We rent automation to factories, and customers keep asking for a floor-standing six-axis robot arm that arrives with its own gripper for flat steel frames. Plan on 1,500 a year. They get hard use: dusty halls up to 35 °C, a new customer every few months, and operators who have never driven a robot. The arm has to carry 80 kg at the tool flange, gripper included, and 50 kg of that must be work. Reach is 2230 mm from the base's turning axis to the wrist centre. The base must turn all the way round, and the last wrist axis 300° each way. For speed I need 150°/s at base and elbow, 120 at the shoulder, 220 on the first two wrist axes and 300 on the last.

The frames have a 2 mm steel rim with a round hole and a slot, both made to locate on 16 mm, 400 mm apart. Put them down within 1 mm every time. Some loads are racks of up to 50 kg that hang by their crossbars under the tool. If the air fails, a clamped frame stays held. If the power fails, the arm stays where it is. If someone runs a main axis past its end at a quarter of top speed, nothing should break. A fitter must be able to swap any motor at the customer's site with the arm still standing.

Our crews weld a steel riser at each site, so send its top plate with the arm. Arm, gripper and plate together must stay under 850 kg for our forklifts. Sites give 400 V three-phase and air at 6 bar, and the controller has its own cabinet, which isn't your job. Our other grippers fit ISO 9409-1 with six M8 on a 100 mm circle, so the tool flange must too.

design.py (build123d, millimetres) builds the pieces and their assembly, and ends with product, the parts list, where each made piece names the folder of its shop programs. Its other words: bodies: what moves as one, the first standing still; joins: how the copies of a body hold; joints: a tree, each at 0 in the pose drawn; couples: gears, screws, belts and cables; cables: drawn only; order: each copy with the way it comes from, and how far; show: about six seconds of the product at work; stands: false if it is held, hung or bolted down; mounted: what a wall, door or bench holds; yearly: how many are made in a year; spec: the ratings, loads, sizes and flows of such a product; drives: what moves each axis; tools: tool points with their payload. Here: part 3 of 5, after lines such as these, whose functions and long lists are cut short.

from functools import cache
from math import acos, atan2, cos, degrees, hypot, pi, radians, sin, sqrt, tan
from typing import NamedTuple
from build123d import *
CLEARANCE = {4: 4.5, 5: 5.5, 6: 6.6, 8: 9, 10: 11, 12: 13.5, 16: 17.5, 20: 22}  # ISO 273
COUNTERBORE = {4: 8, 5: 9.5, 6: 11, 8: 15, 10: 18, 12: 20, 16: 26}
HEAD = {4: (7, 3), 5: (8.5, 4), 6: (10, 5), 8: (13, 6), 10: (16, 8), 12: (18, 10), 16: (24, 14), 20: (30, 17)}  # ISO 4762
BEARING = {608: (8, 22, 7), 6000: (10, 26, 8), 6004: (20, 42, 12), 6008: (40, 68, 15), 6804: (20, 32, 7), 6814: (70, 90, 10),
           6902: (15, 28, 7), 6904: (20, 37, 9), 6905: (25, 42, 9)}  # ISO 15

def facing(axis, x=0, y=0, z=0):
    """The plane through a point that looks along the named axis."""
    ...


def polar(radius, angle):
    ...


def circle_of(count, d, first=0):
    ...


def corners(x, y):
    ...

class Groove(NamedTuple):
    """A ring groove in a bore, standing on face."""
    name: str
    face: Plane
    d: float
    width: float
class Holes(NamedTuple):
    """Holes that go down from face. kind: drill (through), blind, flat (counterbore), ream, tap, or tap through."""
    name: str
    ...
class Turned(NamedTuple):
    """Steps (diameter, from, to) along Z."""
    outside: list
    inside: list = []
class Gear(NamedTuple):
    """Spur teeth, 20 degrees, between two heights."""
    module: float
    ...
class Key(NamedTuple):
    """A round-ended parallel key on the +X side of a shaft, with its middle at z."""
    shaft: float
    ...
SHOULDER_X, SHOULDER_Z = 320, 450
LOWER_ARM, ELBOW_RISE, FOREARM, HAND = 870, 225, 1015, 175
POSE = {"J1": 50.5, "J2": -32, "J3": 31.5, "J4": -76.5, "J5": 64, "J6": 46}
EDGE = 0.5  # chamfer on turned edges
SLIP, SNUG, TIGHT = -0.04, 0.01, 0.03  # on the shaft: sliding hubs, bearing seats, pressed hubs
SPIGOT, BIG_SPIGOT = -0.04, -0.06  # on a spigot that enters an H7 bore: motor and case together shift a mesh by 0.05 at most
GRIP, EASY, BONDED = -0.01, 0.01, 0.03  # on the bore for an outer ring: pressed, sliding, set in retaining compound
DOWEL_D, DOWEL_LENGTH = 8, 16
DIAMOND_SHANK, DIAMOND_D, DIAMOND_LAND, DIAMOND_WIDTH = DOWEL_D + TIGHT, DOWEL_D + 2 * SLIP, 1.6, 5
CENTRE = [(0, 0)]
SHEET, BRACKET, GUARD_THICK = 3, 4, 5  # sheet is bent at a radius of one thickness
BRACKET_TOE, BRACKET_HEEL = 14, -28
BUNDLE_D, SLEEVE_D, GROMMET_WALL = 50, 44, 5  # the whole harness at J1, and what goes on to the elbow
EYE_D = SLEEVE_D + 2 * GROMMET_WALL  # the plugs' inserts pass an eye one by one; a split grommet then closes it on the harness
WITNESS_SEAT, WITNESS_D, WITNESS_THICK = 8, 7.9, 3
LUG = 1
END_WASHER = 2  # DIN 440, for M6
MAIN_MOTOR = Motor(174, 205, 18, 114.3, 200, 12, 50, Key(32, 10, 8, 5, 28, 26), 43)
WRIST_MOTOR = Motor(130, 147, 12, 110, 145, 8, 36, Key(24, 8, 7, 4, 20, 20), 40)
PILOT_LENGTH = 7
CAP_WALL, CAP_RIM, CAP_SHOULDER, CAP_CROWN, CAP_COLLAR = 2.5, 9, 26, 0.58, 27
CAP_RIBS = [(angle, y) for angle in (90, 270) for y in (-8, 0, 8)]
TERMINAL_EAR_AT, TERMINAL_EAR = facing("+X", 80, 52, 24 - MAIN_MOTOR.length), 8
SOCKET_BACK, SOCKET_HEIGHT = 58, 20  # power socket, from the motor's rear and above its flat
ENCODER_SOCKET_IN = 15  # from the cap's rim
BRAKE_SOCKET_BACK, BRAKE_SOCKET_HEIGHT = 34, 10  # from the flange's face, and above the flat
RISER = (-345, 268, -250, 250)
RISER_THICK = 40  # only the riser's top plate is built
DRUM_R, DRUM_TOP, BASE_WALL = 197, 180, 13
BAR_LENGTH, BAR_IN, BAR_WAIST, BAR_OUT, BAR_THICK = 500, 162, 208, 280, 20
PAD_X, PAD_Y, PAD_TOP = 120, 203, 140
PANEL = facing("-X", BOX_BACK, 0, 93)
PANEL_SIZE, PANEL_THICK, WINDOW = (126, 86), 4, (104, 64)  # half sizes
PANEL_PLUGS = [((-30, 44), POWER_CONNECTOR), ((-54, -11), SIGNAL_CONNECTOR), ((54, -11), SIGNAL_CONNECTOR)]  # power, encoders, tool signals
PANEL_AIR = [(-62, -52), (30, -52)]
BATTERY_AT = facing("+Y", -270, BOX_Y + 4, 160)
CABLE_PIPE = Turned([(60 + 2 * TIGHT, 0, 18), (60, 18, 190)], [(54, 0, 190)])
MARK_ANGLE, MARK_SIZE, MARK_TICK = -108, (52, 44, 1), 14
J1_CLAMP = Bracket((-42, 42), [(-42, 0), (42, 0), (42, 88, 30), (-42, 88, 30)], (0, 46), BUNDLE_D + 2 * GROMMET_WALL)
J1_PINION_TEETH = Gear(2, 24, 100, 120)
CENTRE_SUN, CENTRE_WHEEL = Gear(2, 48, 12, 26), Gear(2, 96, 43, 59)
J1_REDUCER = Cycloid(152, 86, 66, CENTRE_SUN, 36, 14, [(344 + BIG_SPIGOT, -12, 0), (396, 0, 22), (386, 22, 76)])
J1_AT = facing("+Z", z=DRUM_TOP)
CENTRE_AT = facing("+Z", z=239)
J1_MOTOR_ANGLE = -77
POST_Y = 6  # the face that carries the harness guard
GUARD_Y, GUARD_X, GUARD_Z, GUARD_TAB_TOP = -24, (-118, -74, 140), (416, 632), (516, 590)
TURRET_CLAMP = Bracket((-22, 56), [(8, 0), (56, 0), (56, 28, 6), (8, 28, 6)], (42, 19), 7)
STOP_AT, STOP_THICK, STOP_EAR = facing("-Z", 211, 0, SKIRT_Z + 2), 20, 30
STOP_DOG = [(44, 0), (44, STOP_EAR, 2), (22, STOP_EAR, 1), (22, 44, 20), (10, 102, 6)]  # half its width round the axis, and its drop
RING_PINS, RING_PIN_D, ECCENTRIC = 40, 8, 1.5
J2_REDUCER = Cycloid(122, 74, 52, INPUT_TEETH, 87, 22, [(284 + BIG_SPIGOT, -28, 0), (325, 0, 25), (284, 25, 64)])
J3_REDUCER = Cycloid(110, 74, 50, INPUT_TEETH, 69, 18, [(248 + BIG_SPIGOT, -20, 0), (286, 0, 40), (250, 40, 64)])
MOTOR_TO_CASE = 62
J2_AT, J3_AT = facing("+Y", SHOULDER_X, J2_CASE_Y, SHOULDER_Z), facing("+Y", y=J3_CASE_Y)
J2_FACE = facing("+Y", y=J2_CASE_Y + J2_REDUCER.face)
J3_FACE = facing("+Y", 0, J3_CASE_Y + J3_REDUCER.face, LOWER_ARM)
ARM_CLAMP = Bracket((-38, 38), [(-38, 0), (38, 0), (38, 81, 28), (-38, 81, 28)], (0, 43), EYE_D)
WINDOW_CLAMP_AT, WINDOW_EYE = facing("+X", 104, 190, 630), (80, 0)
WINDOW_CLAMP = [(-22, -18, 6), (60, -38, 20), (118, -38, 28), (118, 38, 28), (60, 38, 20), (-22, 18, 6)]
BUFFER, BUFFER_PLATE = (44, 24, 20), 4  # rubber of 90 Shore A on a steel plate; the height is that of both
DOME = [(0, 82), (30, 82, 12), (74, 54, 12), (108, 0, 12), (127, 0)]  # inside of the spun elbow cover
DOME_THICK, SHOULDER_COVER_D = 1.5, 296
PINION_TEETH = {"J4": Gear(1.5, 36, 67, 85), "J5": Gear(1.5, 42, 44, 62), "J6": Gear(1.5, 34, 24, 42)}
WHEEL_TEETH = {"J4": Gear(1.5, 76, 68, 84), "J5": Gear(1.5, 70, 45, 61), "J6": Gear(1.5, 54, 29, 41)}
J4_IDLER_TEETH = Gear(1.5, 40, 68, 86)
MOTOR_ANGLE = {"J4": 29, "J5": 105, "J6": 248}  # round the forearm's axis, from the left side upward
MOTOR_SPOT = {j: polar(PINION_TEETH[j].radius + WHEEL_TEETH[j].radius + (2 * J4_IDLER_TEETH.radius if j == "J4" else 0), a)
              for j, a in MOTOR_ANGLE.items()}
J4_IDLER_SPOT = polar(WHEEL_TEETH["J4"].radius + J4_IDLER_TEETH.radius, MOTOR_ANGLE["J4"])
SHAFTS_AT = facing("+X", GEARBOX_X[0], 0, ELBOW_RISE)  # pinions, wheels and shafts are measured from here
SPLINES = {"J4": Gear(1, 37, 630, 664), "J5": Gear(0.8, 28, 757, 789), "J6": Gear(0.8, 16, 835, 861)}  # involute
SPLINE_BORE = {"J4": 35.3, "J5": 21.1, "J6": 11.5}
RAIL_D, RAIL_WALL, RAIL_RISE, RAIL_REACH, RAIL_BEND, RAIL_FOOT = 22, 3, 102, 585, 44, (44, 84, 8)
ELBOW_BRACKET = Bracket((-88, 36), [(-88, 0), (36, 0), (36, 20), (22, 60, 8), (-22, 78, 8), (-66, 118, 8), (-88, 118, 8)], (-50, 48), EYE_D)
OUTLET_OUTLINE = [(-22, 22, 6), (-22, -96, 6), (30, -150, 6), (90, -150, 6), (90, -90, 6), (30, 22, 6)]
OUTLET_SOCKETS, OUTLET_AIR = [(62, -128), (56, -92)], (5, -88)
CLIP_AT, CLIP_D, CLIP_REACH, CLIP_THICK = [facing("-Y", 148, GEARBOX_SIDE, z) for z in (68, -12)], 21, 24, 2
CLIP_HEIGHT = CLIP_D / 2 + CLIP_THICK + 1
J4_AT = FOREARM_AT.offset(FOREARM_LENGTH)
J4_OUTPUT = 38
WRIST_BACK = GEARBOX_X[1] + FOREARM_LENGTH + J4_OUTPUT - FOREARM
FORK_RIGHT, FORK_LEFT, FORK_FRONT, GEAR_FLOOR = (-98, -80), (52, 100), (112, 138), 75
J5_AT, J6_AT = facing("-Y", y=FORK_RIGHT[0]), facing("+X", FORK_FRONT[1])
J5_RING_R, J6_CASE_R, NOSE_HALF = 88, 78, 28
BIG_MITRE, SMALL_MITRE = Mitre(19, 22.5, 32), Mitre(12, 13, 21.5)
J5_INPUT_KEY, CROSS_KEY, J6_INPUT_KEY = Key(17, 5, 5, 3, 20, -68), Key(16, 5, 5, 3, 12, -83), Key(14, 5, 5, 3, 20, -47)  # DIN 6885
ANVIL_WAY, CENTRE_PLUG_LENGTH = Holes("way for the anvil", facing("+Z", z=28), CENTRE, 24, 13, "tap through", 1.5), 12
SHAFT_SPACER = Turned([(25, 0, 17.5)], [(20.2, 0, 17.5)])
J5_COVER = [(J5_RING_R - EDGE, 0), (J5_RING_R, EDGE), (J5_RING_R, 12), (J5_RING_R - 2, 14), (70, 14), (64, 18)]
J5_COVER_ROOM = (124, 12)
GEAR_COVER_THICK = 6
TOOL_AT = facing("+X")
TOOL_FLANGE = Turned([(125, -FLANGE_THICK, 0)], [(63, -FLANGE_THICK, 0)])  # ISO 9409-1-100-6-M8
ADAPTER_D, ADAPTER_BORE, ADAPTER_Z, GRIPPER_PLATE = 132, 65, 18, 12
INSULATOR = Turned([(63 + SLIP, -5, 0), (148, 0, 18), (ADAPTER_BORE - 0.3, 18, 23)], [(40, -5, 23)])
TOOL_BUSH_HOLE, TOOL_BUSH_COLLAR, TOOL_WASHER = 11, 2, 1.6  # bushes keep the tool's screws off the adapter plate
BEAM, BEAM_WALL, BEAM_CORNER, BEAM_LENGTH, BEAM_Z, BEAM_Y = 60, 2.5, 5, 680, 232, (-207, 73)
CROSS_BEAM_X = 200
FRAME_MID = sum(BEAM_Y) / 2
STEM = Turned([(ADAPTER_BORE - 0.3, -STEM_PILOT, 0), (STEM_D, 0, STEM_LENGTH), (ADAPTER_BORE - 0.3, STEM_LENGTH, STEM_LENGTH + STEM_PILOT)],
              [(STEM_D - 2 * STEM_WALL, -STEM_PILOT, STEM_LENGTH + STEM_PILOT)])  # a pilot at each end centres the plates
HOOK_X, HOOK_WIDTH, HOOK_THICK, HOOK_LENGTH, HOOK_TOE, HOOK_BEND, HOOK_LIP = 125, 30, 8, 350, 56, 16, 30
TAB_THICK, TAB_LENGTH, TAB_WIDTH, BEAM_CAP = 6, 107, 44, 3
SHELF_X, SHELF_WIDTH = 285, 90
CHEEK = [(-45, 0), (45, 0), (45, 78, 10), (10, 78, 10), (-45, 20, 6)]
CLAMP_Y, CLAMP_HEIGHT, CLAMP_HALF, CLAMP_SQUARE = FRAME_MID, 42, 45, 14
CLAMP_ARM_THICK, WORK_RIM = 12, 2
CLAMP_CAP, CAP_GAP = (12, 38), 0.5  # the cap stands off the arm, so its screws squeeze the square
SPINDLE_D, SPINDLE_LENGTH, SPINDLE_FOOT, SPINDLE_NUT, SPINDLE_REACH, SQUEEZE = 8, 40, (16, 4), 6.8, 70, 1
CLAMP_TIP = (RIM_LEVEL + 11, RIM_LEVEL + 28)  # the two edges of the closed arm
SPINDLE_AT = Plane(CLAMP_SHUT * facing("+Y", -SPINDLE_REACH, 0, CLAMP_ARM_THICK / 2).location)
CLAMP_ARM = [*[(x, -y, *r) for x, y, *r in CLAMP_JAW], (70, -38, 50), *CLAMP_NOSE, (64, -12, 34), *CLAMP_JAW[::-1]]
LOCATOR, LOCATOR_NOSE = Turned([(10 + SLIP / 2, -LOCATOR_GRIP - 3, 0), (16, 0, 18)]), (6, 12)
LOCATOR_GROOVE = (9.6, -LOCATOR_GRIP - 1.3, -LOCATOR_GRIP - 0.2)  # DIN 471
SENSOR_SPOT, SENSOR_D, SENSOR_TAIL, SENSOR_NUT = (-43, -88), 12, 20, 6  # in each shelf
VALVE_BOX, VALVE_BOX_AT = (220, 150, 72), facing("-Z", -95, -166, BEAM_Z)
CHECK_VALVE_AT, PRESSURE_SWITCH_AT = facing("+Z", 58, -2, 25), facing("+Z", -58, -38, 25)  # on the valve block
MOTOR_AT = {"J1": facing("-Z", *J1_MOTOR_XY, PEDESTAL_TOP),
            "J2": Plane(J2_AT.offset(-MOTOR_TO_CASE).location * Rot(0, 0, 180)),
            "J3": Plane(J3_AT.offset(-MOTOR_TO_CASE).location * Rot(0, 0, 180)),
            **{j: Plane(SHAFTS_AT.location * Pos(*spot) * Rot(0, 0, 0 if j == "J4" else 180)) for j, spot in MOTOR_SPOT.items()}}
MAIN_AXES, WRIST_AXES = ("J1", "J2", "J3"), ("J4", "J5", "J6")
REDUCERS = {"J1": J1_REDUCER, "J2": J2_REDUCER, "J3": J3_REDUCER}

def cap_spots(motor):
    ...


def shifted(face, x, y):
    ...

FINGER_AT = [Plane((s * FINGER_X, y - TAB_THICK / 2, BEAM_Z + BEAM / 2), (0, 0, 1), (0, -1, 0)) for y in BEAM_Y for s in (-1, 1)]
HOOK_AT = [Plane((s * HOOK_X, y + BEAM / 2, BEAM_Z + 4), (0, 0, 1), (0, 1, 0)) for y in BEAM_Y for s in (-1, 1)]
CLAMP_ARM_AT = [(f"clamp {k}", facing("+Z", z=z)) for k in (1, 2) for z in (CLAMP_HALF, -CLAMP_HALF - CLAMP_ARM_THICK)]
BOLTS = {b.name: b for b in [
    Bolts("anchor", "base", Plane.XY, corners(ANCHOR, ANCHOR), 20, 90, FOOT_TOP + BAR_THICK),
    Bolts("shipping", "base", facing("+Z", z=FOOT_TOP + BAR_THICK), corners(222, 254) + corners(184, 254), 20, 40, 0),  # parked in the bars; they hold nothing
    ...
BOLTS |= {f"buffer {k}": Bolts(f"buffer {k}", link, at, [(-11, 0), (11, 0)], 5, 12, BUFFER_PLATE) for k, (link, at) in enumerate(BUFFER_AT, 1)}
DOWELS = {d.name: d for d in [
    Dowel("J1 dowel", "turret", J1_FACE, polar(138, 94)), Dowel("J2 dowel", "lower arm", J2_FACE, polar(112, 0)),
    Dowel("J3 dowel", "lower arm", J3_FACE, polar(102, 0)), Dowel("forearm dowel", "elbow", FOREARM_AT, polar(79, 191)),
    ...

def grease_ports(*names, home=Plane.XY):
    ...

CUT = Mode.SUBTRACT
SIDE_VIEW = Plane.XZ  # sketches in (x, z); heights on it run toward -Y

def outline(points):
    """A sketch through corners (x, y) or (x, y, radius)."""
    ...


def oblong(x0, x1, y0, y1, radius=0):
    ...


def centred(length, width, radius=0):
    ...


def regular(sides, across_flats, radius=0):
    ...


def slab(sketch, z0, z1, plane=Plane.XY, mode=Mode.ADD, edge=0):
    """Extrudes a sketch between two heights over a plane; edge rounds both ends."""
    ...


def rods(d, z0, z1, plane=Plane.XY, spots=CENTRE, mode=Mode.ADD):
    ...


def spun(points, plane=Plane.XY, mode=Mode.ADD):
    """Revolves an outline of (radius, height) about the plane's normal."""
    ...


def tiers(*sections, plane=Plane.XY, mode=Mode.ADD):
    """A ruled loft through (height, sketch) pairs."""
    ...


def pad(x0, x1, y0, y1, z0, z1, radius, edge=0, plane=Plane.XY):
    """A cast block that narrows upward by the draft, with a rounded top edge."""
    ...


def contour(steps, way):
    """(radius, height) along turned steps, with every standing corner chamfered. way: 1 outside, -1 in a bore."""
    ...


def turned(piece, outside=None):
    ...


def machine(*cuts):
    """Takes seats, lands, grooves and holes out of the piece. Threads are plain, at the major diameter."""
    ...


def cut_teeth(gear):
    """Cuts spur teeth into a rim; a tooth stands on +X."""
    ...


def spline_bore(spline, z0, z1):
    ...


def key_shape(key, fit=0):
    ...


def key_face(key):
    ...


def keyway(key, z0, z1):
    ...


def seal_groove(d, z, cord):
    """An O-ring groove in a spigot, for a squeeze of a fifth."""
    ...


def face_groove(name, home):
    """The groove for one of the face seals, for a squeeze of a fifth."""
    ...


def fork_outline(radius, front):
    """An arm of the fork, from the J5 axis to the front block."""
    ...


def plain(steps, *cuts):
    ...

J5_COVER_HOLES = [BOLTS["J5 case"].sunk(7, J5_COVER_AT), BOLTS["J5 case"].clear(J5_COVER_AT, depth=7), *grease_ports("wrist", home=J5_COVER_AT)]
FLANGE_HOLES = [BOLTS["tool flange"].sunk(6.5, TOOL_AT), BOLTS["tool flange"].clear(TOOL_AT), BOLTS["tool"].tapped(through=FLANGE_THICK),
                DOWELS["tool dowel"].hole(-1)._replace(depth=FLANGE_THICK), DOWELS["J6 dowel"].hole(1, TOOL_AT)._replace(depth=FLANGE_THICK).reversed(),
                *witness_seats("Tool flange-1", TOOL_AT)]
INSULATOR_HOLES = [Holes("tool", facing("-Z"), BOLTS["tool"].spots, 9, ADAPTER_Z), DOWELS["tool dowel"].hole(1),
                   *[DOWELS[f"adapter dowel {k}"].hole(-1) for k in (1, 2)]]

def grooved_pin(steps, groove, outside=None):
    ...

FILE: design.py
def make_shaft_spacer():
    return plain(SHAFT_SPACER)


def make_tool_flange():
    return plain(TOOL_FLANGE, *FLANGE_HOLES)


def make_insulating_disc():
    return plain(INSULATOR, *INSULATOR_HOLES)


def make_j5_cover():
    d, depth = J5_COVER_ROOM
    with BuildPart() as piece:
        spun([*J5_COVER, (0, J5_COVER[-1][1]), (0, depth), (d / 2, depth), (d / 2, 0)])
        machine(*J5_COVER_HOLES)
    return piece.part


# ---------------------------------------------------------------- plate and sheet

RISER_HOLES = [BOLTS["anchor"].tapped(Plane.XY.offset(-RISER_THICK), RISER_THICK)]
BAR_HOLES = [Holes("shipping", facing("+Z", z=BAR_THICK), [p for p in BOLTS["shipping"].spots if p[1] > 0], 20, BAR_THICK, "tap through")]
PANEL_HOLES = [BOLTS[f"panel socket {k}"].tapped(PANEL, PANEL_THICK) for k in (1, 2, 3)]
GEAR_COVER_HOLES = grease_ports("wrist vent", home=BOLTS["gear cover"].face)
STEM_HEAD_AT = facing("+Z", z=BEAM_Z - 2 * GRIPPER_PLATE)
ADAPTER_AT = facing("+Z", z=ADAPTER_Z)


def through_dowels(name, side, home):
    return [DOWELS[f"{name} dowel {k}"].hole(side, home)._replace(depth=GRIPPER_PLATE) for k in (1, 2)]


ADAPTER_HOLES, CENTRE_PLATE_HOLES = through_dowels("adapter", 1, ADAPTER_AT), through_dowels("frame", 1, BOLTS["frame"].face)
STEM_HEAD_HOLES = [BOLTS["frame"].tapped(STEM_HEAD_AT, GRIPPER_PLATE), *through_dowels("frame", -1, STEM_HEAD_AT)]
GUARD_HOLES = [BOLTS["guard clamp"].tapped(through=GUARD_THICK)]
SHELF_AT = [Plane((s * SHELF_X, FRAME_MID, BEAM_Z - TAB_THICK), (s, 0, 0), (0, 0, 1)) for s in (-1, 1)]
SHELF_HOLES = [BOLTS["clamp 1"].tapped(SHELF_AT[0], TAB_THICK)]


def plate(sketch, thickness, holes=(), tapped=()):
    """A flat piece; holes are (diameter, spots)."""
    with BuildPart() as piece:
        extrude(sketch, thickness, dir=(0, 0, 1))
        for d, spots in holes:
            rods(d, 0, thickness, spots=spots, mode=CUT)
        machine(*tapped)
    return piece.part


def passing(name):
    return CLEARANCE[BOLTS[name].d], BOLTS[name].spots


def make_riser_plate():
    return plate(oblong(*RISER, 20), RISER_THICK, tapped=RISER_HOLES)


def make_hold_down_bar():
    end, waist = BAR_LENGTH / 2, PAD_X + 8
    half = [(waist, BAR_WAIST, 10), (waist + 14, BAR_IN, 10), (end - 30, BAR_IN, 10), (end, BAR_WAIST, 10), (end, BAR_OUT, 12)]
    return plate(outline(half + [(-x, y, r) for x, y, r in half[::-1]]), BAR_THICK, [(22, BOLTS["anchor"].spots[:2])], BAR_HOLES)


STOP_DOG_AT = Plane(STOP_AT.location * facing("+X", -STOP_THICK / 2).location)
STOP_DOG_HOLES = [BOLTS["stop dog"].clear(STOP_DOG_AT)]


def stop_dog_outline():
    return outline(STOP_DOG + [(-x, *rest) for x, *rest in STOP_DOG[::-1]])


def make_stop_dog():
    return plate(stop_dog_outline(), STOP_THICK, tapped=STOP_DOG_HOLES)


def make_connector_plate():
    with BuildPart() as piece:
        add(plate(centred(2 * PANEL_SIZE[0], 2 * PANEL_SIZE[1], 6), PANEL_THICK, [passing("panel"), passing("earth"), (10.3, PANEL_AIR)], PANEL_HOLES))
        for spot, size in PANEL_PLUGS:
            slab(centred(size.insert[0] + 2, size.insert[1] + 2, 3), 0, PANEL_THICK, facing("+Z", *spot), CUT)
    return piece.part


def make_shoulder_cover():
    with BuildPart() as piece:
        rods(SHOULDER_COVER_D, 0, SHEET)
        rods(CLEARANCE[5], 0, SHEET, spots=BOLTS["shoulder cover"].spots, mode=CUT)
    return piece.part


def make_elbow_cover():
    t = DOME_THICK
    slopes = [atan2(a[1] - b[1], b[0] - a[0]) for a, b in zip(DOME, DOME[1:])]
    outside = [(r + t * sin((a + b) / 2) / cos((b - a) / 2), z + t * cos((a + b) / 2) / cos((b - a) / 2), bend + (t if b > a else -t))
               for (r, z, bend), a, b in zip(DOME[1:-1], slopes, slopes[1:])]
    with BuildPart() as piece:
        spun([*DOME, (DOME[-1][0], t), *outside[::-1], (0, DOME[0][1] + t)])
        rods(CLEARANCE[5], 0, t, spots=BOLTS["elbow cover"].spots, mode=CUT)
    return piece.part


def make_gear_cover():
    return plate(fork_outline(65, FORK_FRONT[1] - 6), GEAR_COVER_THICK, [passing("gear cover")], GEAR_COVER_HOLES)


def make_outlet_plate():
    return plate(outline(OUTLET_OUTLINE), GUARD_THICK, [passing("outlet plate"), (16.3, OUTLET_SOCKETS), (10.3, [OUTLET_AIR])])


def make_buffer_plate():
    return plate(centred(*BUFFER[:2], 4), BUFFER_PLATE, [passing("buffer 1")])


def make_rail_foot():
    return plate(centred(*RAIL_FOOT[:2], 6), RAIL_FOOT[2], [passing("rail")])


def angle_bracket(bracket, bolts):
    heel, bend = BRACKET_HEEL, BRACKET_HEEL + 2 * BRACKET
    (x0, _), (x1, _) = bracket.wall[:2]
    with BuildPart() as piece:
        slab(outline([(bracket.foot[0], bend), (bracket.foot[1], bend), (bracket.foot[1], BRACKET_TOE, 5), (bracket.foot[0], BRACKET_TOE, 5)]), 0, BRACKET)
        revolve(SIDE_VIEW.offset(-bend) * oblong(x0, x1, 0, BRACKET), Axis((0, bend, 2 * BRACKET), (-1, 0, 0)), 90)
        slab(outline([(x0, 2 * BRACKET), (x1, 2 * BRACKET), *bracket.wall[2:]]), -heel - BRACKET, -heel, SIDE_VIEW)
        rods(bracket.eye_d, -heel - BRACKET, -heel, SIDE_VIEW, [bracket.eye], CUT)
        rods(CLEARANCE[bolts.d], 0, BRACKET, spots=bolts.spots, mode=CUT)
    return piece.part


def make_turret_clamp():
    return angle_bracket(TURRET_CLAMP, BOLTS["turret clamp"])


def make_arm_clamp():
    return angle_bracket(ARM_CLAMP, BOLTS["arm clamp"])


def make_j1_clamp():
    return angle_bracket(J1_CLAMP, BOLTS["base clamp"])


def make_window_clamp():
    return plate(outline(WINDOW_CLAMP), BRACKET, [passing("window clamp"), (EYE_D, [WINDOW_EYE])])


def make_elbow_bracket():
    return angle_bracket(ELBOW_BRACKET, BOLTS["elbow bracket"])


def make_harness_guard():
    (tail, step, nose), (low, high), t = GUARD_X, GUARD_Z, GUARD_THICK
    with BuildPart() as piece:
        slab(outline([(nose, GUARD_Y), (nose, GUARD_Y + t), (step, GUARD_Y + t, t), (step, POST_Y, 2 * t), (tail, POST_Y), (tail, POST_Y - t),
                      (step - t, POST_Y - t, t), (step - t, GUARD_Y, 2 * t)]), low, high)
        slab(oblong(tail, step + t, POST_Y - 2 * t, POST_Y), GUARD_TAB_TOP[0], high, mode=CUT)
        slab(oblong(tail, step + t, GUARD_Y, POST_Y), GUARD_TAB_TOP[1], high, mode=CUT)
        machine(BOLTS["guard"].clear(), *GUARD_HOLES)
    return piece.part


def make_zero_mark():
    width, height, thickness = MARK_SIZE
    radius = J1_REDUCER.case[-1][0] / 2
    with BuildPart() as piece:
        revolve(SIDE_VIEW * oblong(radius, radius + thickness, 0, height), Axis.Z, degrees(width / radius))
        slab(oblong(radius + thickness - 0.3, radius + 2, -0.1, 0.1), height - MARK_TICK, height, Plane(Rot(0, 0, degrees(width / radius) / 2)), CUT)
    return piece.part


def make_witness_mark():
    with BuildPart() as piece:
        rods(WITNESS_D, 0, WITNESS_THICK)
        slab(centred(WITNESS_D - 1, 0.2), WITNESS_THICK - 0.3, WITNESS_THICK, mode=CUT)
    return piece.part


def make_hose_rail():
    with BuildPart() as piece:
        with BuildLine(SIDE_VIEW) as path:
            FilletPolyline((0, 0), (0, RAIL_RISE), (RAIL_REACH, RAIL_RISE), radius=RAIL_BEND)
        with BuildSketch():
            Circle(RAIL_D / 2)
            Circle(RAIL_D / 2 - RAIL_WALL, mode=CUT)
        sweep(path=path.line)
    return piece.part


# ---------------------------------------------------------------- mouldings

def socket_spot(motor):
    return motor.size / 2 - ENCODER_SOCKET_IN, 0


def cap_shell(motor, wall):
    """The outside of an encoder cap or, with its wall, the room in it; the screws lie in wells."""
    size, crown = motor.size - 2 * wall, CAP_CROWN * motor.size - 2 * wall
    radius = 5 - wall
    with BuildPart() as shell:
        tiers((0, regular(8, size, radius)), (CAP_RIM - 0.8 * wall, regular(8, size - 0.4, radius)), (CAP_SHOULDER - 0.8 * wall, regular(8, crown, radius)),
              (motor.cap - 4 - 0.5 * wall, regular(8, crown - 3, radius)), (motor.cap - wall, regular(8, crown - 11 + wall, radius)))
        for spot in cap_spots(motor):
            spun([(0, CAP_WALL - wall), (4.5 + wall, CAP_WALL - wall), (5.5 + wall, CAP_SHOULDER + 4), (0, CAP_SHOULDER + 4)], facing("+Z", *spot), CUT)
        tiers(*[(z, oblong(-30, half - wall, wall - half - 5, half + 5 - wall, 5 - wall)) for z, half in ((1, 12.5), (CAP_COLLAR - wall, 11.5))],
              plane=facing("+Z", *socket_spot(motor)))  # boss for the encoder's socket
        for angle, y in () if wall else CAP_RIBS:
            tiers((CAP_RIM, oblong(crown / 2 - 4, crown / 2 + 13, y - 1.2, y + 1.2)), (motor.cap - 7, oblong(crown / 2 - 4, crown / 2 + 2, y - 0.7, y + 0.7)),
                  plane=Plane(Rot(0, 0, angle)))
        if wall:
            spun([(0, 10), (8.5, 10), (8.2, CAP_COLLAR), (0, CAP_COLLAR)], facing("+Z", *socket_spot(motor)))
    return shell.part


def encoder_cap(motor):
    with BuildPart() as piece:
        add(cap_shell(motor, 0))
        add(cap_shell(motor, CAP_WALL), mode=CUT)
        rods(CLEARANCE[4], 0, CAP_WALL, spots=cap_spots(motor), mode=CUT)
    return piece.part


def make_main_motor_cap():
    return encoder_cap(MAIN_MOTOR)


def make_wrist_motor_cap():
    return encoder_cap(WRIST_MOTOR)


def make_buffer():
    length, width, height = BUFFER
    bolts = BOLTS["buffer 1"]
    with BuildPart() as piece:
        pad(-length / 2, length / 2, -width / 2, width / 2, 0, height - BUFFER_PLATE, 4, 2)
        rods(COUNTERBORE[bolts.d], 0, height, spots=bolts.spots, mode=CUT)
    return piece.part


# ---------------------------------------------------------------- gripper

BEAM_AT = [facing("+Z", 0, y, BEAM_Z + BEAM / 2) for y in BEAM_Y]
HOOK_HOLES = [BOLTS["hook 1"].tapped(HOOK_AT[0], HOOK_THICK)]
BEAM_HOLES = [BOLTS["valve box"].tapped(BEAM_AT[0], BEAM_WALL), *[BOLTS[f"hook {k}"].clear(BEAM_AT[0]).reversed() for k in (1, 2)],
              *[BOLTS[f"hook {k}"].clear(BEAM_AT[0], BEAM, BEAM_WALL)._replace(d=COUNTERBORE[6]) for k in (1, 2)]]  # the hooks' screws go in through the far wall
CROSS_BEAM_LENGTH = BEAM_Y[1] - BEAM_Y[0] - BEAM


def box_tube(length, holes=()):
    with BuildPart() as piece:
        with BuildSketch(Plane.YZ):
            RectangleRounded(BEAM, BEAM, BEAM_CORNER)
            RectangleRounded(BEAM - 2 * BEAM_WALL, BEAM - 2 * BEAM_WALL, BEAM_CORNER - BEAM_WALL, mode=CUT)
        extrude(amount=length / 2, both=True)
        machine(*holes)
    return piece.part


CROSS_BEAM_HOLES = [Holes("locator", facing("+Z", z=BEAM / 2), CENTRE, 10, BEAM, "ream")]


def make_long_beam():
    return box_tube(BEAM_LENGTH, BEAM_HOLES)


def make_cross_beam():
    return box_tube(CROSS_BEAM_LENGTH, CROSS_BEAM_HOLES)


def locator_contour():
    (d, _, top), (tip, length) = LOCATOR.outside[-1], LOCATOR_NOSE
    return [*contour(LOCATOR.outside, 1)[:-2], (d / 2, top - length), (tip / 2, top)]


def make_locating_pin():
    return grooved_pin(LOCATOR, LOCATOR_GROOVE, locator_contour())


def make_adapter_plate():
    with BuildPart() as piece:
        rods(ADAPTER_D, 0, GRIPPER_PLATE)
        rods(ADAPTER_BORE, 0, GRIPPER_PLATE, mode=CUT)
        rods(TOOL_BUSH_HOLE, 0, GRIPPER_PLATE, spots=BOLTS["tool"].spots, mode=CUT)
        machine(*ADAPTER_HOLES)
    return piece.part


def make_stem():
    return plain(STEM)


def frame_flange(width):
    half = [(40, -width / 2, 20), (80, -28, 8), (80, 28, 8), (40, width / 2, 20)]
    return outline(half + [(-x, -y, r) for x, y, r in half])


def make_stem_head():
    over_screws = [spot for spot in BOLTS["tool"].spots if abs(spot[0]) > 1]
    return plate(frame_flange(86), GRIPPER_PLATE, [(14, over_screws), (ADAPTER_BORE, CENTRE)], STEM_HEAD_HOLES)


def make_centre_plate():
    return plate(frame_flange(70), GRIPPER_PLATE, [passing("frame"), (40, CENTRE)], CENTRE_PLATE_HOLES)


def make_beam_cap():
    return plate(centred(BEAM, BEAM, BEAM_CORNER), BEAM_CAP)


def make_finger_tab():
    half = TAB_WIDTH / 2
    d, spots = passing("finger 1")
    return plate(outline([(18 - TAB_LENGTH, -half), (18, -half, 6), (18, half, 6), (18 - TAB_LENGTH, half)]), TAB_THICK, [(d + 0.5, [p[::-1] for p in spots])])


def make_shelf():
    """It laps onto the cross beam; the clamp's arms swing through its two slots."""
    edge, half, lap = SHELF_WIDTH / 2, CROSS_BEAM_LENGTH / 2 + BEAM - 20, CROSS_BEAM_X + BEAM / 2 - 14 - SHELF_X
    slot = CLAMP_ARM_THICK / 2 + 3
    with BuildPart() as piece:
        add(plate(oblong(lap, edge, -half, half, 6), TAB_THICK, [(SENSOR_D + 0.5, [SENSOR_SPOT])], SHELF_HOLES))
        slab(centred(44, 40, 8), 0, TAB_THICK, mode=CUT)  # lightening under the clamp
        for side in (-1, 1):
            slab(oblong(-16, edge + 10, -slot, slot, 5), 0, TAB_THICK, facing("+Z", y=side * (CLAMP_HALF + CLAMP_ARM_THICK / 2)), CUT)
            slab(oblong(-28, 32, -16, 16, 8), 0, TAB_THICK, facing("+Z", y=side * 88), CUT)  # lightening
    return piece.part


def make_cheek():
    return plate(outline(CHEEK), TAB_THICK)


CLAMP_ARM_HOLES = [BOLTS["clamp cap 1"].tapped(CLAMP_ARM_AT[0][1]),
                   Holes("spindle", SPINDLE_AT.offset(CLAMP_TIP[1]), CENTRE, SPINDLE_D, CLAMP_TIP[1] - CLAMP_TIP[0], "tap through")]
CLAMP_CAP_HOLES = [BOLTS["clamp cap 1"].clear(CLAMP_ARM_AT[0][1])]


def make_clamp_arm():
    return plate(outline(CLAMP_ARM), CLAMP_ARM_THICK, tapped=CLAMP_ARM_HOLES)


def clamp_cap_outline():
    (depth, width), face = CLAMP_CAP, -CLAMP_SQUARE / 2
    return oblong(face - depth, face, -width / 2, width / 2, 1)


def make_clamp_cap():
    return plate(clamp_cap_outline(), CLAMP_ARM_THICK, tapped=CLAMP_CAP_HOLES)


def make_hook_lip():
    """It stands on the end of a hook's toe and keeps the rack's crossbar in."""
    return plate(centred(HOOK_LIP, HOOK_WIDTH), HOOK_THICK)


def make_hook():
    t, r = HOOK_THICK, HOOK_BEND
    with BuildPart() as piece:
        slab(outline([(0, 0), (HOOK_LENGTH, 0, r + t), (HOOK_LENGTH, HOOK_TOE), (HOOK_LENGTH - t, HOOK_TOE), (HOOK_LENGTH - t, t, r), (0, t)]),
             -HOOK_WIDTH / 2, HOOK_WIDTH / 2, SIDE_VIEW)
        machine(*HOOK_HOLES)
    return piece.part


# ---------------------------------------------------------------- bought: servo motors

def ring(outer, inner, z0, z1):
    with BuildPart() as piece:
        rods(outer, z0, z1)
        rods(inner, z0, z1, mode=CUT)
    return piece.part


def race(bore, outside, width):
    """A bearing inside a bought unit: two rings and the track of its balls."""
    section = (outside - bore) / 2
    with BuildPart() as piece:
        add(ring(bore + 0.56 * section, bore, 0, width))
        add(ring(outside, outside - 0.56 * section, 0, width))
        with Locations((0, 0, width / 2)):
            Torus((bore + outside) / 4, 0.32 * section)
    return piece.part


def power_socket_at(motor):
    return facing("+X", motor.size / 2 + SOCKET_HEIGHT, 0, SOCKET_BACK - motor.length)


def brake_socket_at(motor):
    return facing("+X", motor.size / 2 + BRAKE_SOCKET_HEIGHT, 0, -BRAKE_SOCKET_BACK)


def encoder_socket_at(motor):
    return facing("-Z", *socket_spot(motor), -motor.length - CAP_COLLAR - 9)


def motor_bearing_z(motor):
    return -14, 2 - motor.length


def cap_holes(motor):
    return Holes("cap", facing("-Z", z=-motor.length), cap_spots(motor), 4, 12, "tap through")


def shaft_hole(motor):
    return Holes("shaft", facing("+Z", z=motor.shaft_length), CENTRE, 8, 24, "tap through")


TERMINAL_HOLE = BOLTS["J1 terminal"].tapped(MOTOR_AT["J1"])


def motor_frame(motor):
    rear, seat = -motor.length, motor.key.shaft + 28
    with BuildPart() as piece:
        slab(centred(motor.size, motor.size, 0.11 * motor.size), -motor.flange, 0)
        slab(regular(8, motor.size - 4, 5), rear, -motor.flange)
        slab(regular(8, motor.size, 5), rear, rear + 0.42 * motor.length)  # brake housing
        slab(regular(8, motor.size, 5), -motor.flange - 26, -motor.flange)
        turned(Turned([(motor.pilot + SPIGOT, -1, PILOT_LENGTH)]))
        seal_groove(motor.pilot, PILOT_LENGTH / 2, 2)
        slab(centred(40, 40, 4), -SOCKET_HEIGHT - 2, -13, power_socket_at(motor))
        rods(28, -13, 0, power_socket_at(motor))
        if motor is MAIN_MOTOR:
            rods(16, -BRAKE_SOCKET_HEIGHT, 0, brake_socket_at(motor))
            slab(oblong(70, motor.size / 2 + 1, 18, 46, 3), -85, -motor.flange)  # duct for the brake's leads
            slab(centred(24, 20, 3), -20, 0, shifted(TERMINAL_EAR_AT, -3, 0))
            machine(TERMINAL_HOLE)
        rods(motor.size - 26, rear + 58, -20, mode=CUT)
        rods(motor.size - 44, rear + 18, rear + 52, mode=CUT)
        for z in motor_bearing_z(motor):
            rods(seat, z, z + 12, mode=CUT)
        rods(motor.key.shaft + 0.2, rear, PILOT_LENGTH, mode=CUT)
        rods(CLEARANCE[motor.bolt], -motor.flange, 0, spots=circle_of(4, motor.bolt_circle, 45), mode=CUT)
        machine(cap_holes(motor))
    return piece.part


def motor_stator(motor):
    return ring(motor.size - 26, 0.5 * motor.size + 2, 60 - motor.length, -22)


def motor_brake(motor):
    rear = -motor.length
    with BuildPart() as piece:
        add(ring(motor.size - 44, motor.key.shaft + 6, rear + 18, rear + 52))
        rods(0.55 * motor.size + 4, rear + 39.8, rear + 46.2, mode=CUT)
    return piece.part


def motor_rotor(motor):
    rear = -motor.length
    with BuildPart() as piece:
        turned(Turned([(10, rear - 14, rear + 1), (motor.key.shaft + SLIP / 2, rear + 1, motor.shaft_length)]))
        rods(0.5 * motor.size, rear + 70, -32)  # magnets
        rods(0.55 * motor.size, rear + 40, rear + 46)  # brake disc
        rods(40, rear - 14, rear - 12)  # code disc
        slab(key_shape(motor.key), 0, motor.key.height, key_face(motor.key))
        machine(shaft_hole(motor))
    return piece.part


def motor_encoder(motor):
    rear, socket = -motor.length, encoder_socket_at(motor)
    with BuildPart() as piece:
        rods(56, rear - 28, rear)
        slab(oblong(0, socket.origin.X, -6, 6), rear - 5, rear)
        rods(16, -CAP_COLLAR - 9, 0, socket)
        rods(48, rear - 24, rear - 4, mode=CUT)
        rods(10.2, rear - 4, rear, mode=CUT)
    return piece.part


def make_encoder_board():
    with BuildPart() as piece:
        rods(48, -21.6, -20)
        for x in (-13, 0, 13):
            slab(oblong(x - 4, x + 4, -6, 6), -20, -17)
    return piece.part


def make_terminal_cover():
    half, rear = MAIN_MOTOR.size / 2, -MAIN_MOTOR.length
    with BuildPart() as piece:
        tiers((half, oblong(-32, 32, rear, rear + 34, 4)), (half + 16, oblong(-28, 28, rear + 4, rear + 32, 4)), plane=facing("+X"))
        ear = TERMINAL_EAR_AT.origin
        slab(outline([(half, 24), (half, 38), (ear.X, 45), (ear.X, 60), (ear.X + TERMINAL_EAR, 60, 2), (ear.X + TERMINAL_EAR, 45), (half + 12, 24)]), ear.Z - 9, ear.Z + 7)
        machine(BOLTS["J1 terminal"].clear(MOTOR_AT["J1"]))
    return piece.part


def elbow_plug(thread, grip, reach):
    """A round plug with a coupling nut; its cable leaves toward +X."""
    with BuildPart() as piece:
        turned(Turned([(thread + 7, -grip, 3), (thread, 3, 0.8 * thread)]))
        with Locations((0, 0, 0.8 * thread)):
            Sphere(thread / 2 + 1, rotation=(0, 0, 180))
        spun([(0, 0), (thread / 2 - 1, 0), (thread / 2 - 1, reach - 14), (thread / 2 + 1, reach - 14), (thread / 2 + 1, reach - 5),
              (thread / 3, reach), (0, reach)], facing("+X", z=0.8 * thread))
        rods(thread, -grip, 0, mode=CUT)
    return piece.part


def make_power_plug():
    return elbow_plug(28, 11, 46)

def make_encoder_plug():
    return elbow_plug(16, 8, 30)


# ---------------------------------------------------------------- bought: reducers

J2_CARRIER_AT, J3_CARRIER_AT = J2_FACE.offset(-J2_REDUCER.face), J3_FACE.offset(-J3_REDUCER.face)
CARRIER_AT = {"J1": J1_AT, "J2": J2_CARRIER_AT, "J3": J3_CARRIER_AT}
CARRIER_HOLES = {j: [BOLTS[j + " carrier"].tapped(at), DOWELS[j + " dowel"].hole(-1, at)] for j, at in CARRIER_AT.items()}
CASE_HOLES = {"J1": [BOLTS["J1 case"].clear(J1_AT), BOLTS["J1 case"].sunk(60, J1_AT)._replace(d=36)],
              "J2": [BOLTS["J2 case"].clear(J2_AT)], "J3": [BOLTS["J3 case"].tapped(J3_AT)]}


def reducer_case(axis):
    """The pin ring."""
    unit = REDUCERS[axis]
    rear = unit.face - unit.rear
    with BuildPart() as piece:
        turned(Turned(unit.case, [(2 * unit.radius + 20, unit.case[0][1], rear - 1), (2 * unit.radius + 4, rear - 1, unit.face - 34),
                                  (2 * unit.radius + 20, unit.face - 34, unit.case[-1][2])]))
        rods(RING_PIN_D, rear, unit.face - 35, spots=circle_of(RING_PINS, 2 * unit.radius + 4))
        seal_groove(round(unit.case[0][0]), -6, 2)
        machine(*CASE_HOLES[axis])
    return piece.part


def reducer_carrier(axis):
    unit = REDUCERS[axis]
    planets = unit.sun.radius + unit.sun.module * (unit.planet_teeth + 1) + 1
    rear = unit.face - unit.rear
    with BuildPart() as piece:
        turned(Turned([(2 * unit.radius + SLIP, unit.face - 35, unit.face - 8), (2 * unit.radius + BIG_SPIGOT, unit.face - 8, unit.face)]))
        rods(36, rear, unit.face - 35, spots=unit.posts)
        rods(2 * unit.radius + SLIP, rear - 16, rear)
        rods(2 * planets, unit.face - 16, unit.face, mode=CUT)
        rods(24.1, rear - 16, unit.face, spots=unit.cranks, mode=CUT)
        rods(unit.hollow, rear - 16, unit.face, mode=CUT)
        if axis == "J1":
            seat = CENTRE_AT.origin.Z - DRUM_TOP
            rods(90 + GRIP, seat, unit.face, mode=CUT)
            rods(83, seat - 2, seat, mode=CUT)
        machine(*CARRIER_HOLES[axis])
        face_groove(axis + " carrier", CARRIER_AT[axis])
    return piece.part


def reducer_crank(unit):
    """A crankshaft with its planet; z = 0 is the carrier's face."""
    planet = Gear(unit.sun.module, unit.planet_teeth, -14, -2)
    with BuildPart() as piece:
        rods(*planet.rim)
        cut_teeth(planet)
        rods(24, -unit.rear - 15, -14)
        for z, side in zip(unit.disc_z, (1, -1)):
            rods(32, z - unit.disc / 2, z + unit.disc / 2, spots=[(side * ECCENTRIC, 0)])
    return piece.part


def cycloidal_disc(unit):
    """One lobe fewer than the ring has pins."""
    circle, lobes = unit.radius + 2, RING_PINS - 1

    def lobe(t):
        centre = Vector(*polar(circle, t)) - Vector(*polar(ECCENTRIC, RING_PINS * t))
        normal = (Vector(*polar(circle, t)) - Vector(*polar(ECCENTRIC * RING_PINS, RING_PINS * t))).normalized()
        return centre - normal * (RING_PIN_D / 2 + 0.15)

    with BuildPart() as piece:
        with BuildSketch():
            with BuildLine():
                for k in range(lobes):
                    for part in ((-0.2, 0, 0.2), (0.2, 0.5, 0.8)):
                        ThreePointArc(*[lobe(360 * (k + f) / lobes) for f in part])
            make_face()
            Circle(unit.hollow / 2 + ECCENTRIC, mode=CUT)
            with Locations(*unit.cranks):
                Circle(16.05, mode=CUT)
            with Locations(*unit.posts):
                Circle(19 + ECCENTRIC, mode=CUT)
        extrude(amount=unit.disc / 2, both=True)
    return piece.part


def main_bearing(unit):
    return race(2 * unit.radius, 2 * unit.radius + 20, 15)


def reducer_seal(unit):
    return ring(2 * unit.radius + 20, 2 * unit.radius, unit.face - 18, unit.face - 11)


J4_OUTPUT_AT, J6_OUTPUT_AT = facing("+X", WRIST_BACK - J4_OUTPUT), facing("+X", FORK_FRONT[1] - HAND)
J4_OUTPUT_HOLES = [BOLTS["J4 output"].tapped(J4_OUTPUT_AT, 15), DOWELS["J4 dowel"].hole(-1, J4_OUTPUT_AT)]
J6_OUTPUT_HOLES = [BOLTS["tool flange"].tapped(J6_OUTPUT_AT), DOWELS["J6 dowel"].hole(-1, J6_OUTPUT_AT), ANVIL_WAY]


def wrist_case(steps, seal_z, *cuts):
    with BuildPart() as piece:
        turned(steps)
        seal_groove(round(steps.outside[0][0]), seal_z, 2)
        machine(*cuts)
    return piece.part


def eccentric_hub(outside, bore, drive, z0, z1, disc, disc_z):
    """A wrist reducer's input, keyed or splined, with its two discs, whose lobes are left out"""
    with BuildPart() as piece:
        rods(outside, z0, z1)
        for side, (a, b) in zip((1, -1), disc_z):
            rods(disc, a, b, spots=[(side * WRIST_ECCENTRIC, 0)])
        rods(bore, z0, z1, mode=CUT)
        spun([(0, z0), (bore / 2 + 1, z0), (bore / 2, z0 + 1), (0, z0 + 1)], mode=CUT)
        (keyway if isinstance(drive, Key) else spline_bore)(drive, z0, z1)
    return piece.part


def make_j4_case():
    return wrist_case(Turned([(140 + SPIGOT, -30, 0), (180, 0, 22)], [(56.1, -30, -24), (118, -24, 4), (140, 4, 20), (117, 20, 22)]), -8,
                      BOLTS["J4 case"].sunk(7, J4_AT), BOLTS["J4 case"].clear(J4_AT), Holes("grease ways", facing("-Z", z=-30), circle_of(6, 100), 16, 6))


def make_j4_output():
    with BuildPart() as piece:
        turned(Turned([(116 + SLIP, -23, 23), (150, 23, J4_OUTPUT), (80 + SPIGOT, J4_OUTPUT, J4_OUTPUT + 4)],
                      [(104, -23, -1), (56.1, -1, 23), (44, 23, J4_OUTPUT + 4)]))
        machine(*J4_OUTPUT_HOLES)
        face_groove("J4 output", J4_OUTPUT_AT)
    return piece.part


def make_j4_input():
    return eccentric_hub(56, SPLINE_BORE["J4"], SPLINES["J4"], -27, 22, 100, [(-23.9, -13), (-12, -1.1)])


def make_j5_case():
    with BuildPart() as piece:
        turned(Turned([(140 + SPIGOT, -44, 0), (2 * J5_RING_R, 0, 16)], [(126, -44, -30), (111, -30, 2), (126, 2, 16)]))
        seal_groove(140, -8, 2)
        machine(BOLTS["J5 case"].clear(J5_AT, 16))
        face_groove("J5 cover", J5_AT)
    return piece.part


J5_DISC_Z, WRIST_ECCENTRIC = (-22, -10), 1


def make_j5_carrier():
    with BuildPart() as piece:
        turned(Turned([(63 + SPIGOT, -54, -50), (110 + SLIP, -50, -28)], [(36.1, -54, -28)]))
        rods(14, -28, -4, spots=BOLTS["J5 carrier"].spots)
        turned(Turned([(110 + SLIP, -4, 16)], [(36.1, -4, 16)]))
        machine(BOLTS["J5 carrier"].clear(J5_AT))
        face_groove("J5 carrier", J5_AT)
    return piece.part


def make_j5_disc():
    with BuildPart() as piece:
        add(ring(108, 48.1, -5.5, 5.5))
        rods(14.4 + 2 * WRIST_ECCENTRIC, -5.5, 5.5, spots=BOLTS["J5 carrier"].spots, mode=CUT)
    return piece.part


def make_j5_input():
    return eccentric_hub(36, J5_INPUT_KEY.shaft, J5_INPUT_KEY, -54, 10, 48, [(z - 5.5, z + 5.5) for z in J5_DISC_Z])


J6_CASE_PORT = grease_ports("J6 vent", home=J6_AT)


def make_j6_case():
    return wrist_case(Turned([(124 + SPIGOT, -16, 0), (2 * J6_CASE_R, 0, 22)], [(30.1, -16, -12), (102, -12, 6), (122, 6, 20), (101, 20, 22)]), -8,
                      BOLTS["J6 case"].sunk(7, J6_AT), BOLTS["J6 case"].clear(J6_AT), *J6_CASE_PORT,
                      Holes("grease ways", facing("-Z", z=-16), circle_of(6, 47), 10, 4), Groove("grease gallery", facing("+Z", z=-2), 110, 6))


def make_j6_output():
    with BuildPart() as piece:
        turned(Turned([(100 + SLIP, -11, 25), (63 + SLIP, 25, 28)]))
        rods(92, -11, 5, mode=CUT)
        rods(30.1, 5, 15, mode=CUT)
        rods(6, -50, 50, SIDE_VIEW, mode=CUT)  # grease ways
        machine(*J6_OUTPUT_HOLES)
    return piece.part


def make_j6_input():
    return eccentric_hub(30, J6_INPUT_KEY.shaft, J6_INPUT_KEY, -18, 14, 88, [(-10, -4), (-2, 4)])


# ---------------------------------------------------------------- bought: standard parts and fittings

@cache
def cap_screw(d, length):
    head, socket = HEAD[d]
    tip = min(0.12 * d, 0.6)
    with BuildPart() as piece:
        spun([(0, -length), (d / 2 - tip, -length), (d / 2, tip - length), (d / 2, 0), (head / 2, 0), (head / 2, 0.9 * d), (head / 2 - 0.09 * d, d), (0, d)])
        slab(regular(6, socket), 0.45 * d, d, mode=CUT)
    return piece.part


@cache
def bearing_ring(code, which):
    bore, outside, width = BEARING[code]
    split = bore / 2 + 0.16 * (outside - bore) + (0.05 if which == "outer" else 0)
    track = [(split, 0), (split, 0.3 * width), (split + 0.12 * width, 0.42 * width), (split + 0.12 * width, 0.58 * width), (split, 0.7 * width), (split, width)]
    with BuildPart() as piece:
        spun(track + (contour([(bore, 0, width)], -1) if which == "inner" else contour([(outside, 0, width)], 1))[::-1])
    return piece.part


def o_ring(seat):
    """A 2 mm cord, stretched onto the floor of its groove, 1.6 under the seat."""
    with BuildPart() as piece:
        Torus(seat / 2 - 0.6, 1)
    return piece.part


def parallel_key(key):
    with BuildPart() as piece:
        extrude(key_shape(key), key.height)
    return piece.part


def make_end_washer():
    return ring(22, CLEARANCE[6], 0, END_WASHER)


def make_dowel():
    return plain(Turned([(DOWEL_D, 0, DOWEL_LENGTH)]))


def make_diamond_pin():
    """Its head is relieved along X, which points away from the joint's axis."""
    half = DOWEL_LENGTH / 2
    relief = [(DIAMOND_LAND, DOWEL_D), (DIAMOND_WIDTH, 0), (DIAMOND_LAND, -DOWEL_D), (DOWEL_D, -DOWEL_D), (DOWEL_D, DOWEL_D)]
    with BuildPart() as piece:
        turned(Turned([(DIAMOND_SHANK, 0, half), (DIAMOND_D, half, DOWEL_LENGTH)]))
        for side in (-1, 1):
            slab(outline([(side * x / 2, y / 2) for x, y in relief]), half, DOWEL_LENGTH, mode=CUT)
    return piece.part


def circlip(outer, inner, thickness, gap):
    with BuildPart() as piece:
        add(ring(outer, inner, 0, thickness))
        slab(oblong(0, outer, -gap / 2, gap / 2), 0, thickness, mode=CUT)
    return piece.part


def nut(d, across_flats, height):
    r, corner = across_flats / 2, 0.2 * d
    with BuildPart() as piece:
        slab(regular(6, across_flats), 0, height)
        spun([(d / 2, 0), (r - 0.2, 0), (r + corner, corner / 2), (r + corner, height - corner / 2), (r - 0.2, height), (d / 2, height)], mode=Mode.INTERSECT)
    return piece.part


def make_earth_lug():
    with BuildPart() as piece:
        rods(12, 0, LUG)
        slab(oblong(0, 19, -3, 3), 0, LUG)
        slab(oblong(11, 19, -3, 3), 0, 6, edge=1)
        rods(6.4, 0, LUG, mode=CUT)
    return piece.part


def grommet(bore):
    eye = bore + 2 * GROMMET_WALL
    return plain(Turned([(eye + 8, -2, 0), (eye, 0, BRACKET), (eye + 8, BRACKET, BRACKET + 2)], [(bore, -2, BRACKET + 2)]))


def make_pipe_bush():
    bore, seat = BUNDLE_D / 2, CABLE_PIPE.inside[0][0] / 2
    with BuildPart() as piece:
        spun([(bore, -12, 1), (seat - EDGE, -12), (seat, -11), (seat, 0), (seat + 1, 0), (seat + 1, 12), (bore, 12, 2.5)])
    return piece.part


def cable_clip(bore):
    loop = [(-CLIP_REACH, CLIP_HEIGHT)]
    with BuildPart() as piece:
        slab(oblong(-CLIP_REACH - 2, 7, -6, 6), 0, CLIP_THICK)
        rods(bore + 2 * CLIP_THICK, -7, 7, SIDE_VIEW, loop)
        rods(bore, -7, 7, SIDE_VIEW, loop, CUT)
        rods(CLEARANCE[6], 0, CLIP_THICK, mode=CUT)
    return piece.part


def lip_seal(shaft, outside, width):
    """Its open side, at z = 0, faces the grease."""
    r, rim, t = shaft / 2, outside / 2 + TIGHT, (outside - shaft) / 10
    with BuildPart() as piece:
        spun([(rim, 0), (rim, width), (r + 0.4 * t, width), (r - 0.2, width / 4), (r + 0.8 * t, width / 8), (r + 1.2 * t, 0.75 * width),
              (rim - t, 0.75 * width), (rim - t, 0)])
    return piece.part


def make_grease_plug():
    with BuildPart() as piece:
        turned(Turned([(10, -6, 2)]))
        slab(regular(6, 5), -2, 2, mode=CUT)
    return piece.part


def make_centre_plug():
    with BuildPart() as piece:
        turned(Turned([(ANVIL_WAY.d, -CENTRE_PLUG_LENGTH, 0)]))
        slab(regular(6, 12), -6, 0, mode=CUT)
    return piece.part


def panel_socket(size):
    with BuildPart() as piece:
        slab(centred(*size.flange, 4), 0, 4)
        slab(centred(*size.housing, 4), 4, 26)
        slab(centred(*size.insert, 3), -14, 36)
        rods(CLEARANCE[4], 0, 4, spots=corners(size.screws[0] / 2, size.screws[1] / 2), mode=CUT)
    return piece.part


def panel_plug(size):
    length, width = size.housing
    with BuildPart() as piece:
        slab(centred(length + 2, width + 6, 6), 26, 96, edge=3)
        slab(regular(6, width - 2), 96, 106)
        spun([(0, 106), (width / 2 - 2, 106), (width / 2 - 2, 126), (width / 2 - 5, 136), (0, 136)])
        slab(centred(length + 10, 10, 2), 38, 50)  # locking lever
        rods(26, -length / 2 - 4, length / 2 + 4, facing("+X", z=44))  # its round cheeks
        slab(centred(*size.insert, 3), 26, 36, mode=CUT)
    return piece.part


def make_air_fitting():
    with BuildPart() as piece:
        turned(Turned([(10, -11, 0), (14, 0, 56), (22, 56, 94)]))
        slab(regular(6, 19), 0, 9)
        slab(regular(6, 21), 34, 48)
        rods(18, 0, 28, facing("+X", z=82))
        rods(6, -11, 84, mode=CUT)
        rods(5, 0, 28, facing("+X", z=82), mode=CUT)
    return piece.part


def make_tool_connector():
    return plain(Turned([(16, -14, 0), (24, 0, 18), (19, 18, 40)]))


CELL_SPOTS = [(x, 0) for x in (-42, -14, 14, 42)]
BATTERY_LID_HOLES = BOLTS["battery lid"].tapped(BATTERY_AT)


def make_battery_case():
    with BuildPart() as piece:
        slab(oblong(-78, 60, -18, 24, 4), 0, 3)
        slab(oblong(-61, 61, -28, 24, 6), 0, 58)
        slab(oblong(-64, 64, -34, -26, 2), 0, 58)  # lip round the top
        rods(26.4, 6, 58, spots=CELL_SPOTS, mode=CUT)
        rods(CLEARANCE[5], 0, 3, spots=BOLTS["battery case"].spots, mode=CUT)
        machine(BATTERY_LID_HOLES)
    return piece.part


def make_battery_lid():
    with BuildPart() as piece:
        pad(-61, 61, -28, 24, 58, 72, 6, 4)
        rods(10, 56, 58, spots=CELL_SPOTS)
        machine(BOLTS["battery lid"].sunk(4, BATTERY_AT), BOLTS["battery lid"].clear(BATTERY_AT))
    return piece.part


def make_cell():
    return plain(Turned([(26, 0, 48.5), (7, 48.5, 50)]))


VALVE_BOX_HOLES = [BOLTS["valve lid"].tapped(VALVE_BOX_AT, 13), BOLTS["valves"].tapped(VALVE_BOX_AT, 8)]
EXHAUST_AT = facing("-Y", -12, -VALVE_BOX[1] / 2, 40)
GLAND_AT = [facing(side + "X", s * VALVE_BOX[0] / 2, y, 44) for side, s, y in (("+", 1, 10), ("-", -1, 25))]


def make_valve_box():
    length, width, height = VALVE_BOX
    with BuildPart() as piece:
        slab(centred(length, width, 8), 0, height)
        slab(centred(length - 6, width - 6, 5), 3, height, mode=CUT)
        rods(14, 3, height, spots=BOLTS["valve lid"].spots)
        rods(12, 3, 10, spots=BOLTS["valves"].spots)
        for at in GLAND_AT:
            slab(regular(6, 32), 0, 7, at)
            rods(28, 7, 20, at)
            rods(22, -4, 20, at, mode=CUT)
        rods(16, 0, 16, EXHAUST_AT)
        rods(8, -4, 16, EXHAUST_AT, mode=CUT)
        rods(CLEARANCE[4], 0, 3, spots=BOLTS["valve box"].spots, mode=CUT)
        machine(*VALVE_BOX_HOLES)
    return piece.part


def make_valve_lid():
    length, width, height = VALVE_BOX
    with BuildPart() as piece:
        slab(centred(length + 3, width + 3, 9), height, height + 10, edge=2)
        slab(centred(length - 34, width - 8, 5), height, height + 7, mode=CUT)
        rods(CLEARANCE[4], height, height + 10, spots=BOLTS["valve lid"].spots, mode=CUT)
    return piece.part


VALVE_PORTS = [Holes("port", at, CENTRE, 10, 9, "tap through", 1) for at in (CHECK_VALVE_AT, PRESSURE_SWITCH_AT)]


def screw_in_unit(d, height):
    """The check valve or the pressure switch."""
    with BuildPart() as piece:
        turned(Turned([(10, -7, 0), (13, 0, 6), (d, 6, height)]))
        slab(regular(6, 14), 0, 6)
    return piece.part


def make_part_sensor():
    return plain(Turned([(SENSOR_D, -SENSOR_TAIL, TAB_THICK + BEAM - 2)]))


def make_valve_block():
    with BuildPart() as piece:
        slab(oblong(-70, 70, -48, 8, 2), 10, 25)
        for x in (-36, -12, 12, 36):
            slab(oblong(x - 9, x + 9, -60, 14, 2), 25, 55)
        rods(CLEARANCE[4], 10, 25, spots=BOLTS["valves"].spots, mode=CUT)
        machine(*VALVE_PORTS)
    return piece.part


def make_clamp_body():
    with BuildPart() as piece:
        slab(centred(84, 72, 5), 0, 8)
        slab(oblong(-26, 26, 4, 76, 8), 1 - CLAMP_HALF, CLAMP_HALF - 1, SIDE_VIEW, edge=2)
        spun([(0, 0), (21, 0), (21, 104), (23, 104), (23, 118, 3), (0, 118)], facing("-X", z=CLAMP_HEIGHT + 8))  # cylinder
        rods(20.1, -CLAMP_HALF, CLAMP_HALF, SIDE_VIEW, [(0, CLAMP_HEIGHT)], CUT)
        rods(CLEARANCE[6], 0, 8, spots=BOLTS["clamp 1"].spots, mode=CUT)
    return piece.part


CLAMP_SHAFT_HOLES = [BOLTS["clamp arm 1" + side].tapped(through=14) for side in "+-"]


def make_clamp_shaft():
    with BuildPart() as piece:
        rods(20, -CLAMP_HALF, CLAMP_HALF)
        slab(centred(CLAMP_SQUARE, CLAMP_SQUARE, 1.5), 0.3 - CLAMP_HALF - CLAMP_ARM_THICK, CLAMP_HALF + CLAMP_ARM_THICK - 0.3)
        machine(*CLAMP_SHAFT_HOLES)
    return piece.part


def make_clamp_spindle():
    d, height = SPINDLE_FOOT
    with BuildPart() as piece:
        turned(Turned([(d, height, height + 1.5), (SPINDLE_D, height + 1.5, SPINDLE_LENGTH)]))
        slab(regular(6, 13), height + 1.5, height + 5)
    return piece.part


def make_spindle_foot():
    d, height = SPINDLE_FOOT
    return plain(Turned([(d, 0, height)]))


FINGER_HOLES = [BOLTS["finger 1"].tapped(FINGER_AT[0], 12)]
FINGER_STROKE = 12


def make_finger_body():
    with BuildPart() as piece:
        slab(oblong(-20, 28, -15, 15, 2), 0, 24)
        slab(oblong(28, 56, 7, 13), 4, 20)
        slab(oblong(17.9, 24.1, -13, FINGER_STROKE - 5), 2.9, 21.1, mode=CUT)
        slab(oblong(24, 28, -13, FINGER_STROKE - 5), 5.9, 18.1, mode=CUT)
        machine(*FINGER_HOLES)
    return piece.part


def make_finger_jaw():
    with BuildPart() as piece:
        slab(oblong(18, 24, -13, -5), 3, 21)
        slab(oblong(24, 56, -13, -6), 6, 18)
    return piece.part


# ---------------------------------------------------------------- where each body stands

def meshed(phase, teeth, other_teeth, toward):
    """The turn of a gear that meshes with one at this phase, and lies from it in the direction toward."""
    return toward + 180 - (180 - teeth * (toward - phase)) / other_teeth


def on(body, plane=Plane.XY, turn=0, z=0):
    return FRAME[body] * plane.location * Rot(0, 0, turn) * Pos(0, 0, z)


FRAME = {"base": Pos(0, 0, RISER_THICK)}
FRAME["turret"] = FRAME["base"] * Rot(0, 0, POSE["J1"])
FRAME["lower arm"] = FRAME["turret"] * Pos(SHOULDER_X, 0, SHOULDER_Z) * Rot(0, POSE["J2"], 0)
FRAME["elbow"] = FRAME["lower arm"] * Pos(0, 0, LOWER_ARM) * Rot(0, POSE["J3"], 0)
FRAME["wrist"] = FRAME["elbow"] * Pos(FOREARM, 0, ELBOW_RISE) * Rot(POSE["J4"], 0, 0)
FRAME["tilt"] = FRAME["wrist"] * Rot(0, POSE["J5"], 0)
FRAME["flange"] = FRAME["tilt"] * Pos(HAND, 0, 0) * Rot(POSE["J6"], 0, 0)
FRAME["gripper"] = on("flange", TOOL_AT)

CASE_LINK = {"J1": "base", "J2": "turret", "J3": "elbow"}
CARRIER_LINK = {"J1": "turret", "J2": "lower arm", "J3": "lower arm"}
CASE = {j: on(CASE_LINK[j], at) for j, at in zip(MAIN_AXES, (J1_AT, J2_AT, J3_AT))}
CARRIER = {j: on(CARRIER_LINK[j], CARRIER_AT[j]) for j in MAIN_AXES}
CRANK_RATIO = {"J1": -RING_PINS, "J2": -RING_PINS, "J3": RING_PINS}
for j, unit in REDUCERS.items():
    throw = CRANK_RATIO[j] * POSE[j]
    for k, spot in enumerate(unit.cranks, 1):
        FRAME[f"{j} crank {k}"] = CARRIER[j] * Pos(*spot, unit.face) * Rot(0, 0, throw)
    for k, z in enumerate(unit.disc_z):
        FRAME[f"{j} disc {k + 1}"] = CARRIER[j] * Pos(*polar(ECCENTRIC, throw + 180 * k), unit.face + z) * Rot(0, 180 * k, 0)
    sun = meshed(throw, unit.planet_teeth, unit.sun.teeth, 270)
    if j == "J1":
        FRAME["centre gear"] = on("turret", CENTRE_AT, sun)
        FRAME["J1 rotor"] = on("turret", MOTOR_AT[j], -meshed(sun, CENTRE_WHEEL.teeth, J1_PINION_TEETH.teeth, J1_MOTOR_ANGLE))
    else:
        FRAME[j + " rotor"] = CARRIER[j] * Pos(0, 0, -MOTOR_TO_CASE) * Rot(0, 0, sun)
for j in WRIST_AXES:
    FRAME[j + " shaft"] = on("elbow", SHAFTS_AT, POSE["J4"])
    phase, teeth = POSE["J4"], WHEEL_TEETH[j].teeth
    if j == "J4":
        phase, teeth = meshed(phase, teeth, J4_IDLER_TEETH.teeth, MOTOR_ANGLE[j]), J4_IDLER_TEETH.teeth
        FRAME["J4 idler"] = on("elbow", shifted(SHAFTS_AT, *J4_IDLER_SPOT), phase)
    FRAME[j + " rotor"] = on("elbow", shifted(SHAFTS_AT, *MOTOR_SPOT[j]), meshed(phase, teeth, PINION_TEETH[j].teeth, MOTOR_ANGLE[j]))
for k, side, z in zip((1, 2), (-1, 1), J5_DISC_Z):
    FRAME[f"J5 disc {k}"] = on("wrist", shifted(J5_AT, side * WRIST_ECCENTRIC, 0), z=z)
HALF_PITCH = 180 / SMALL_MITRE.teeth
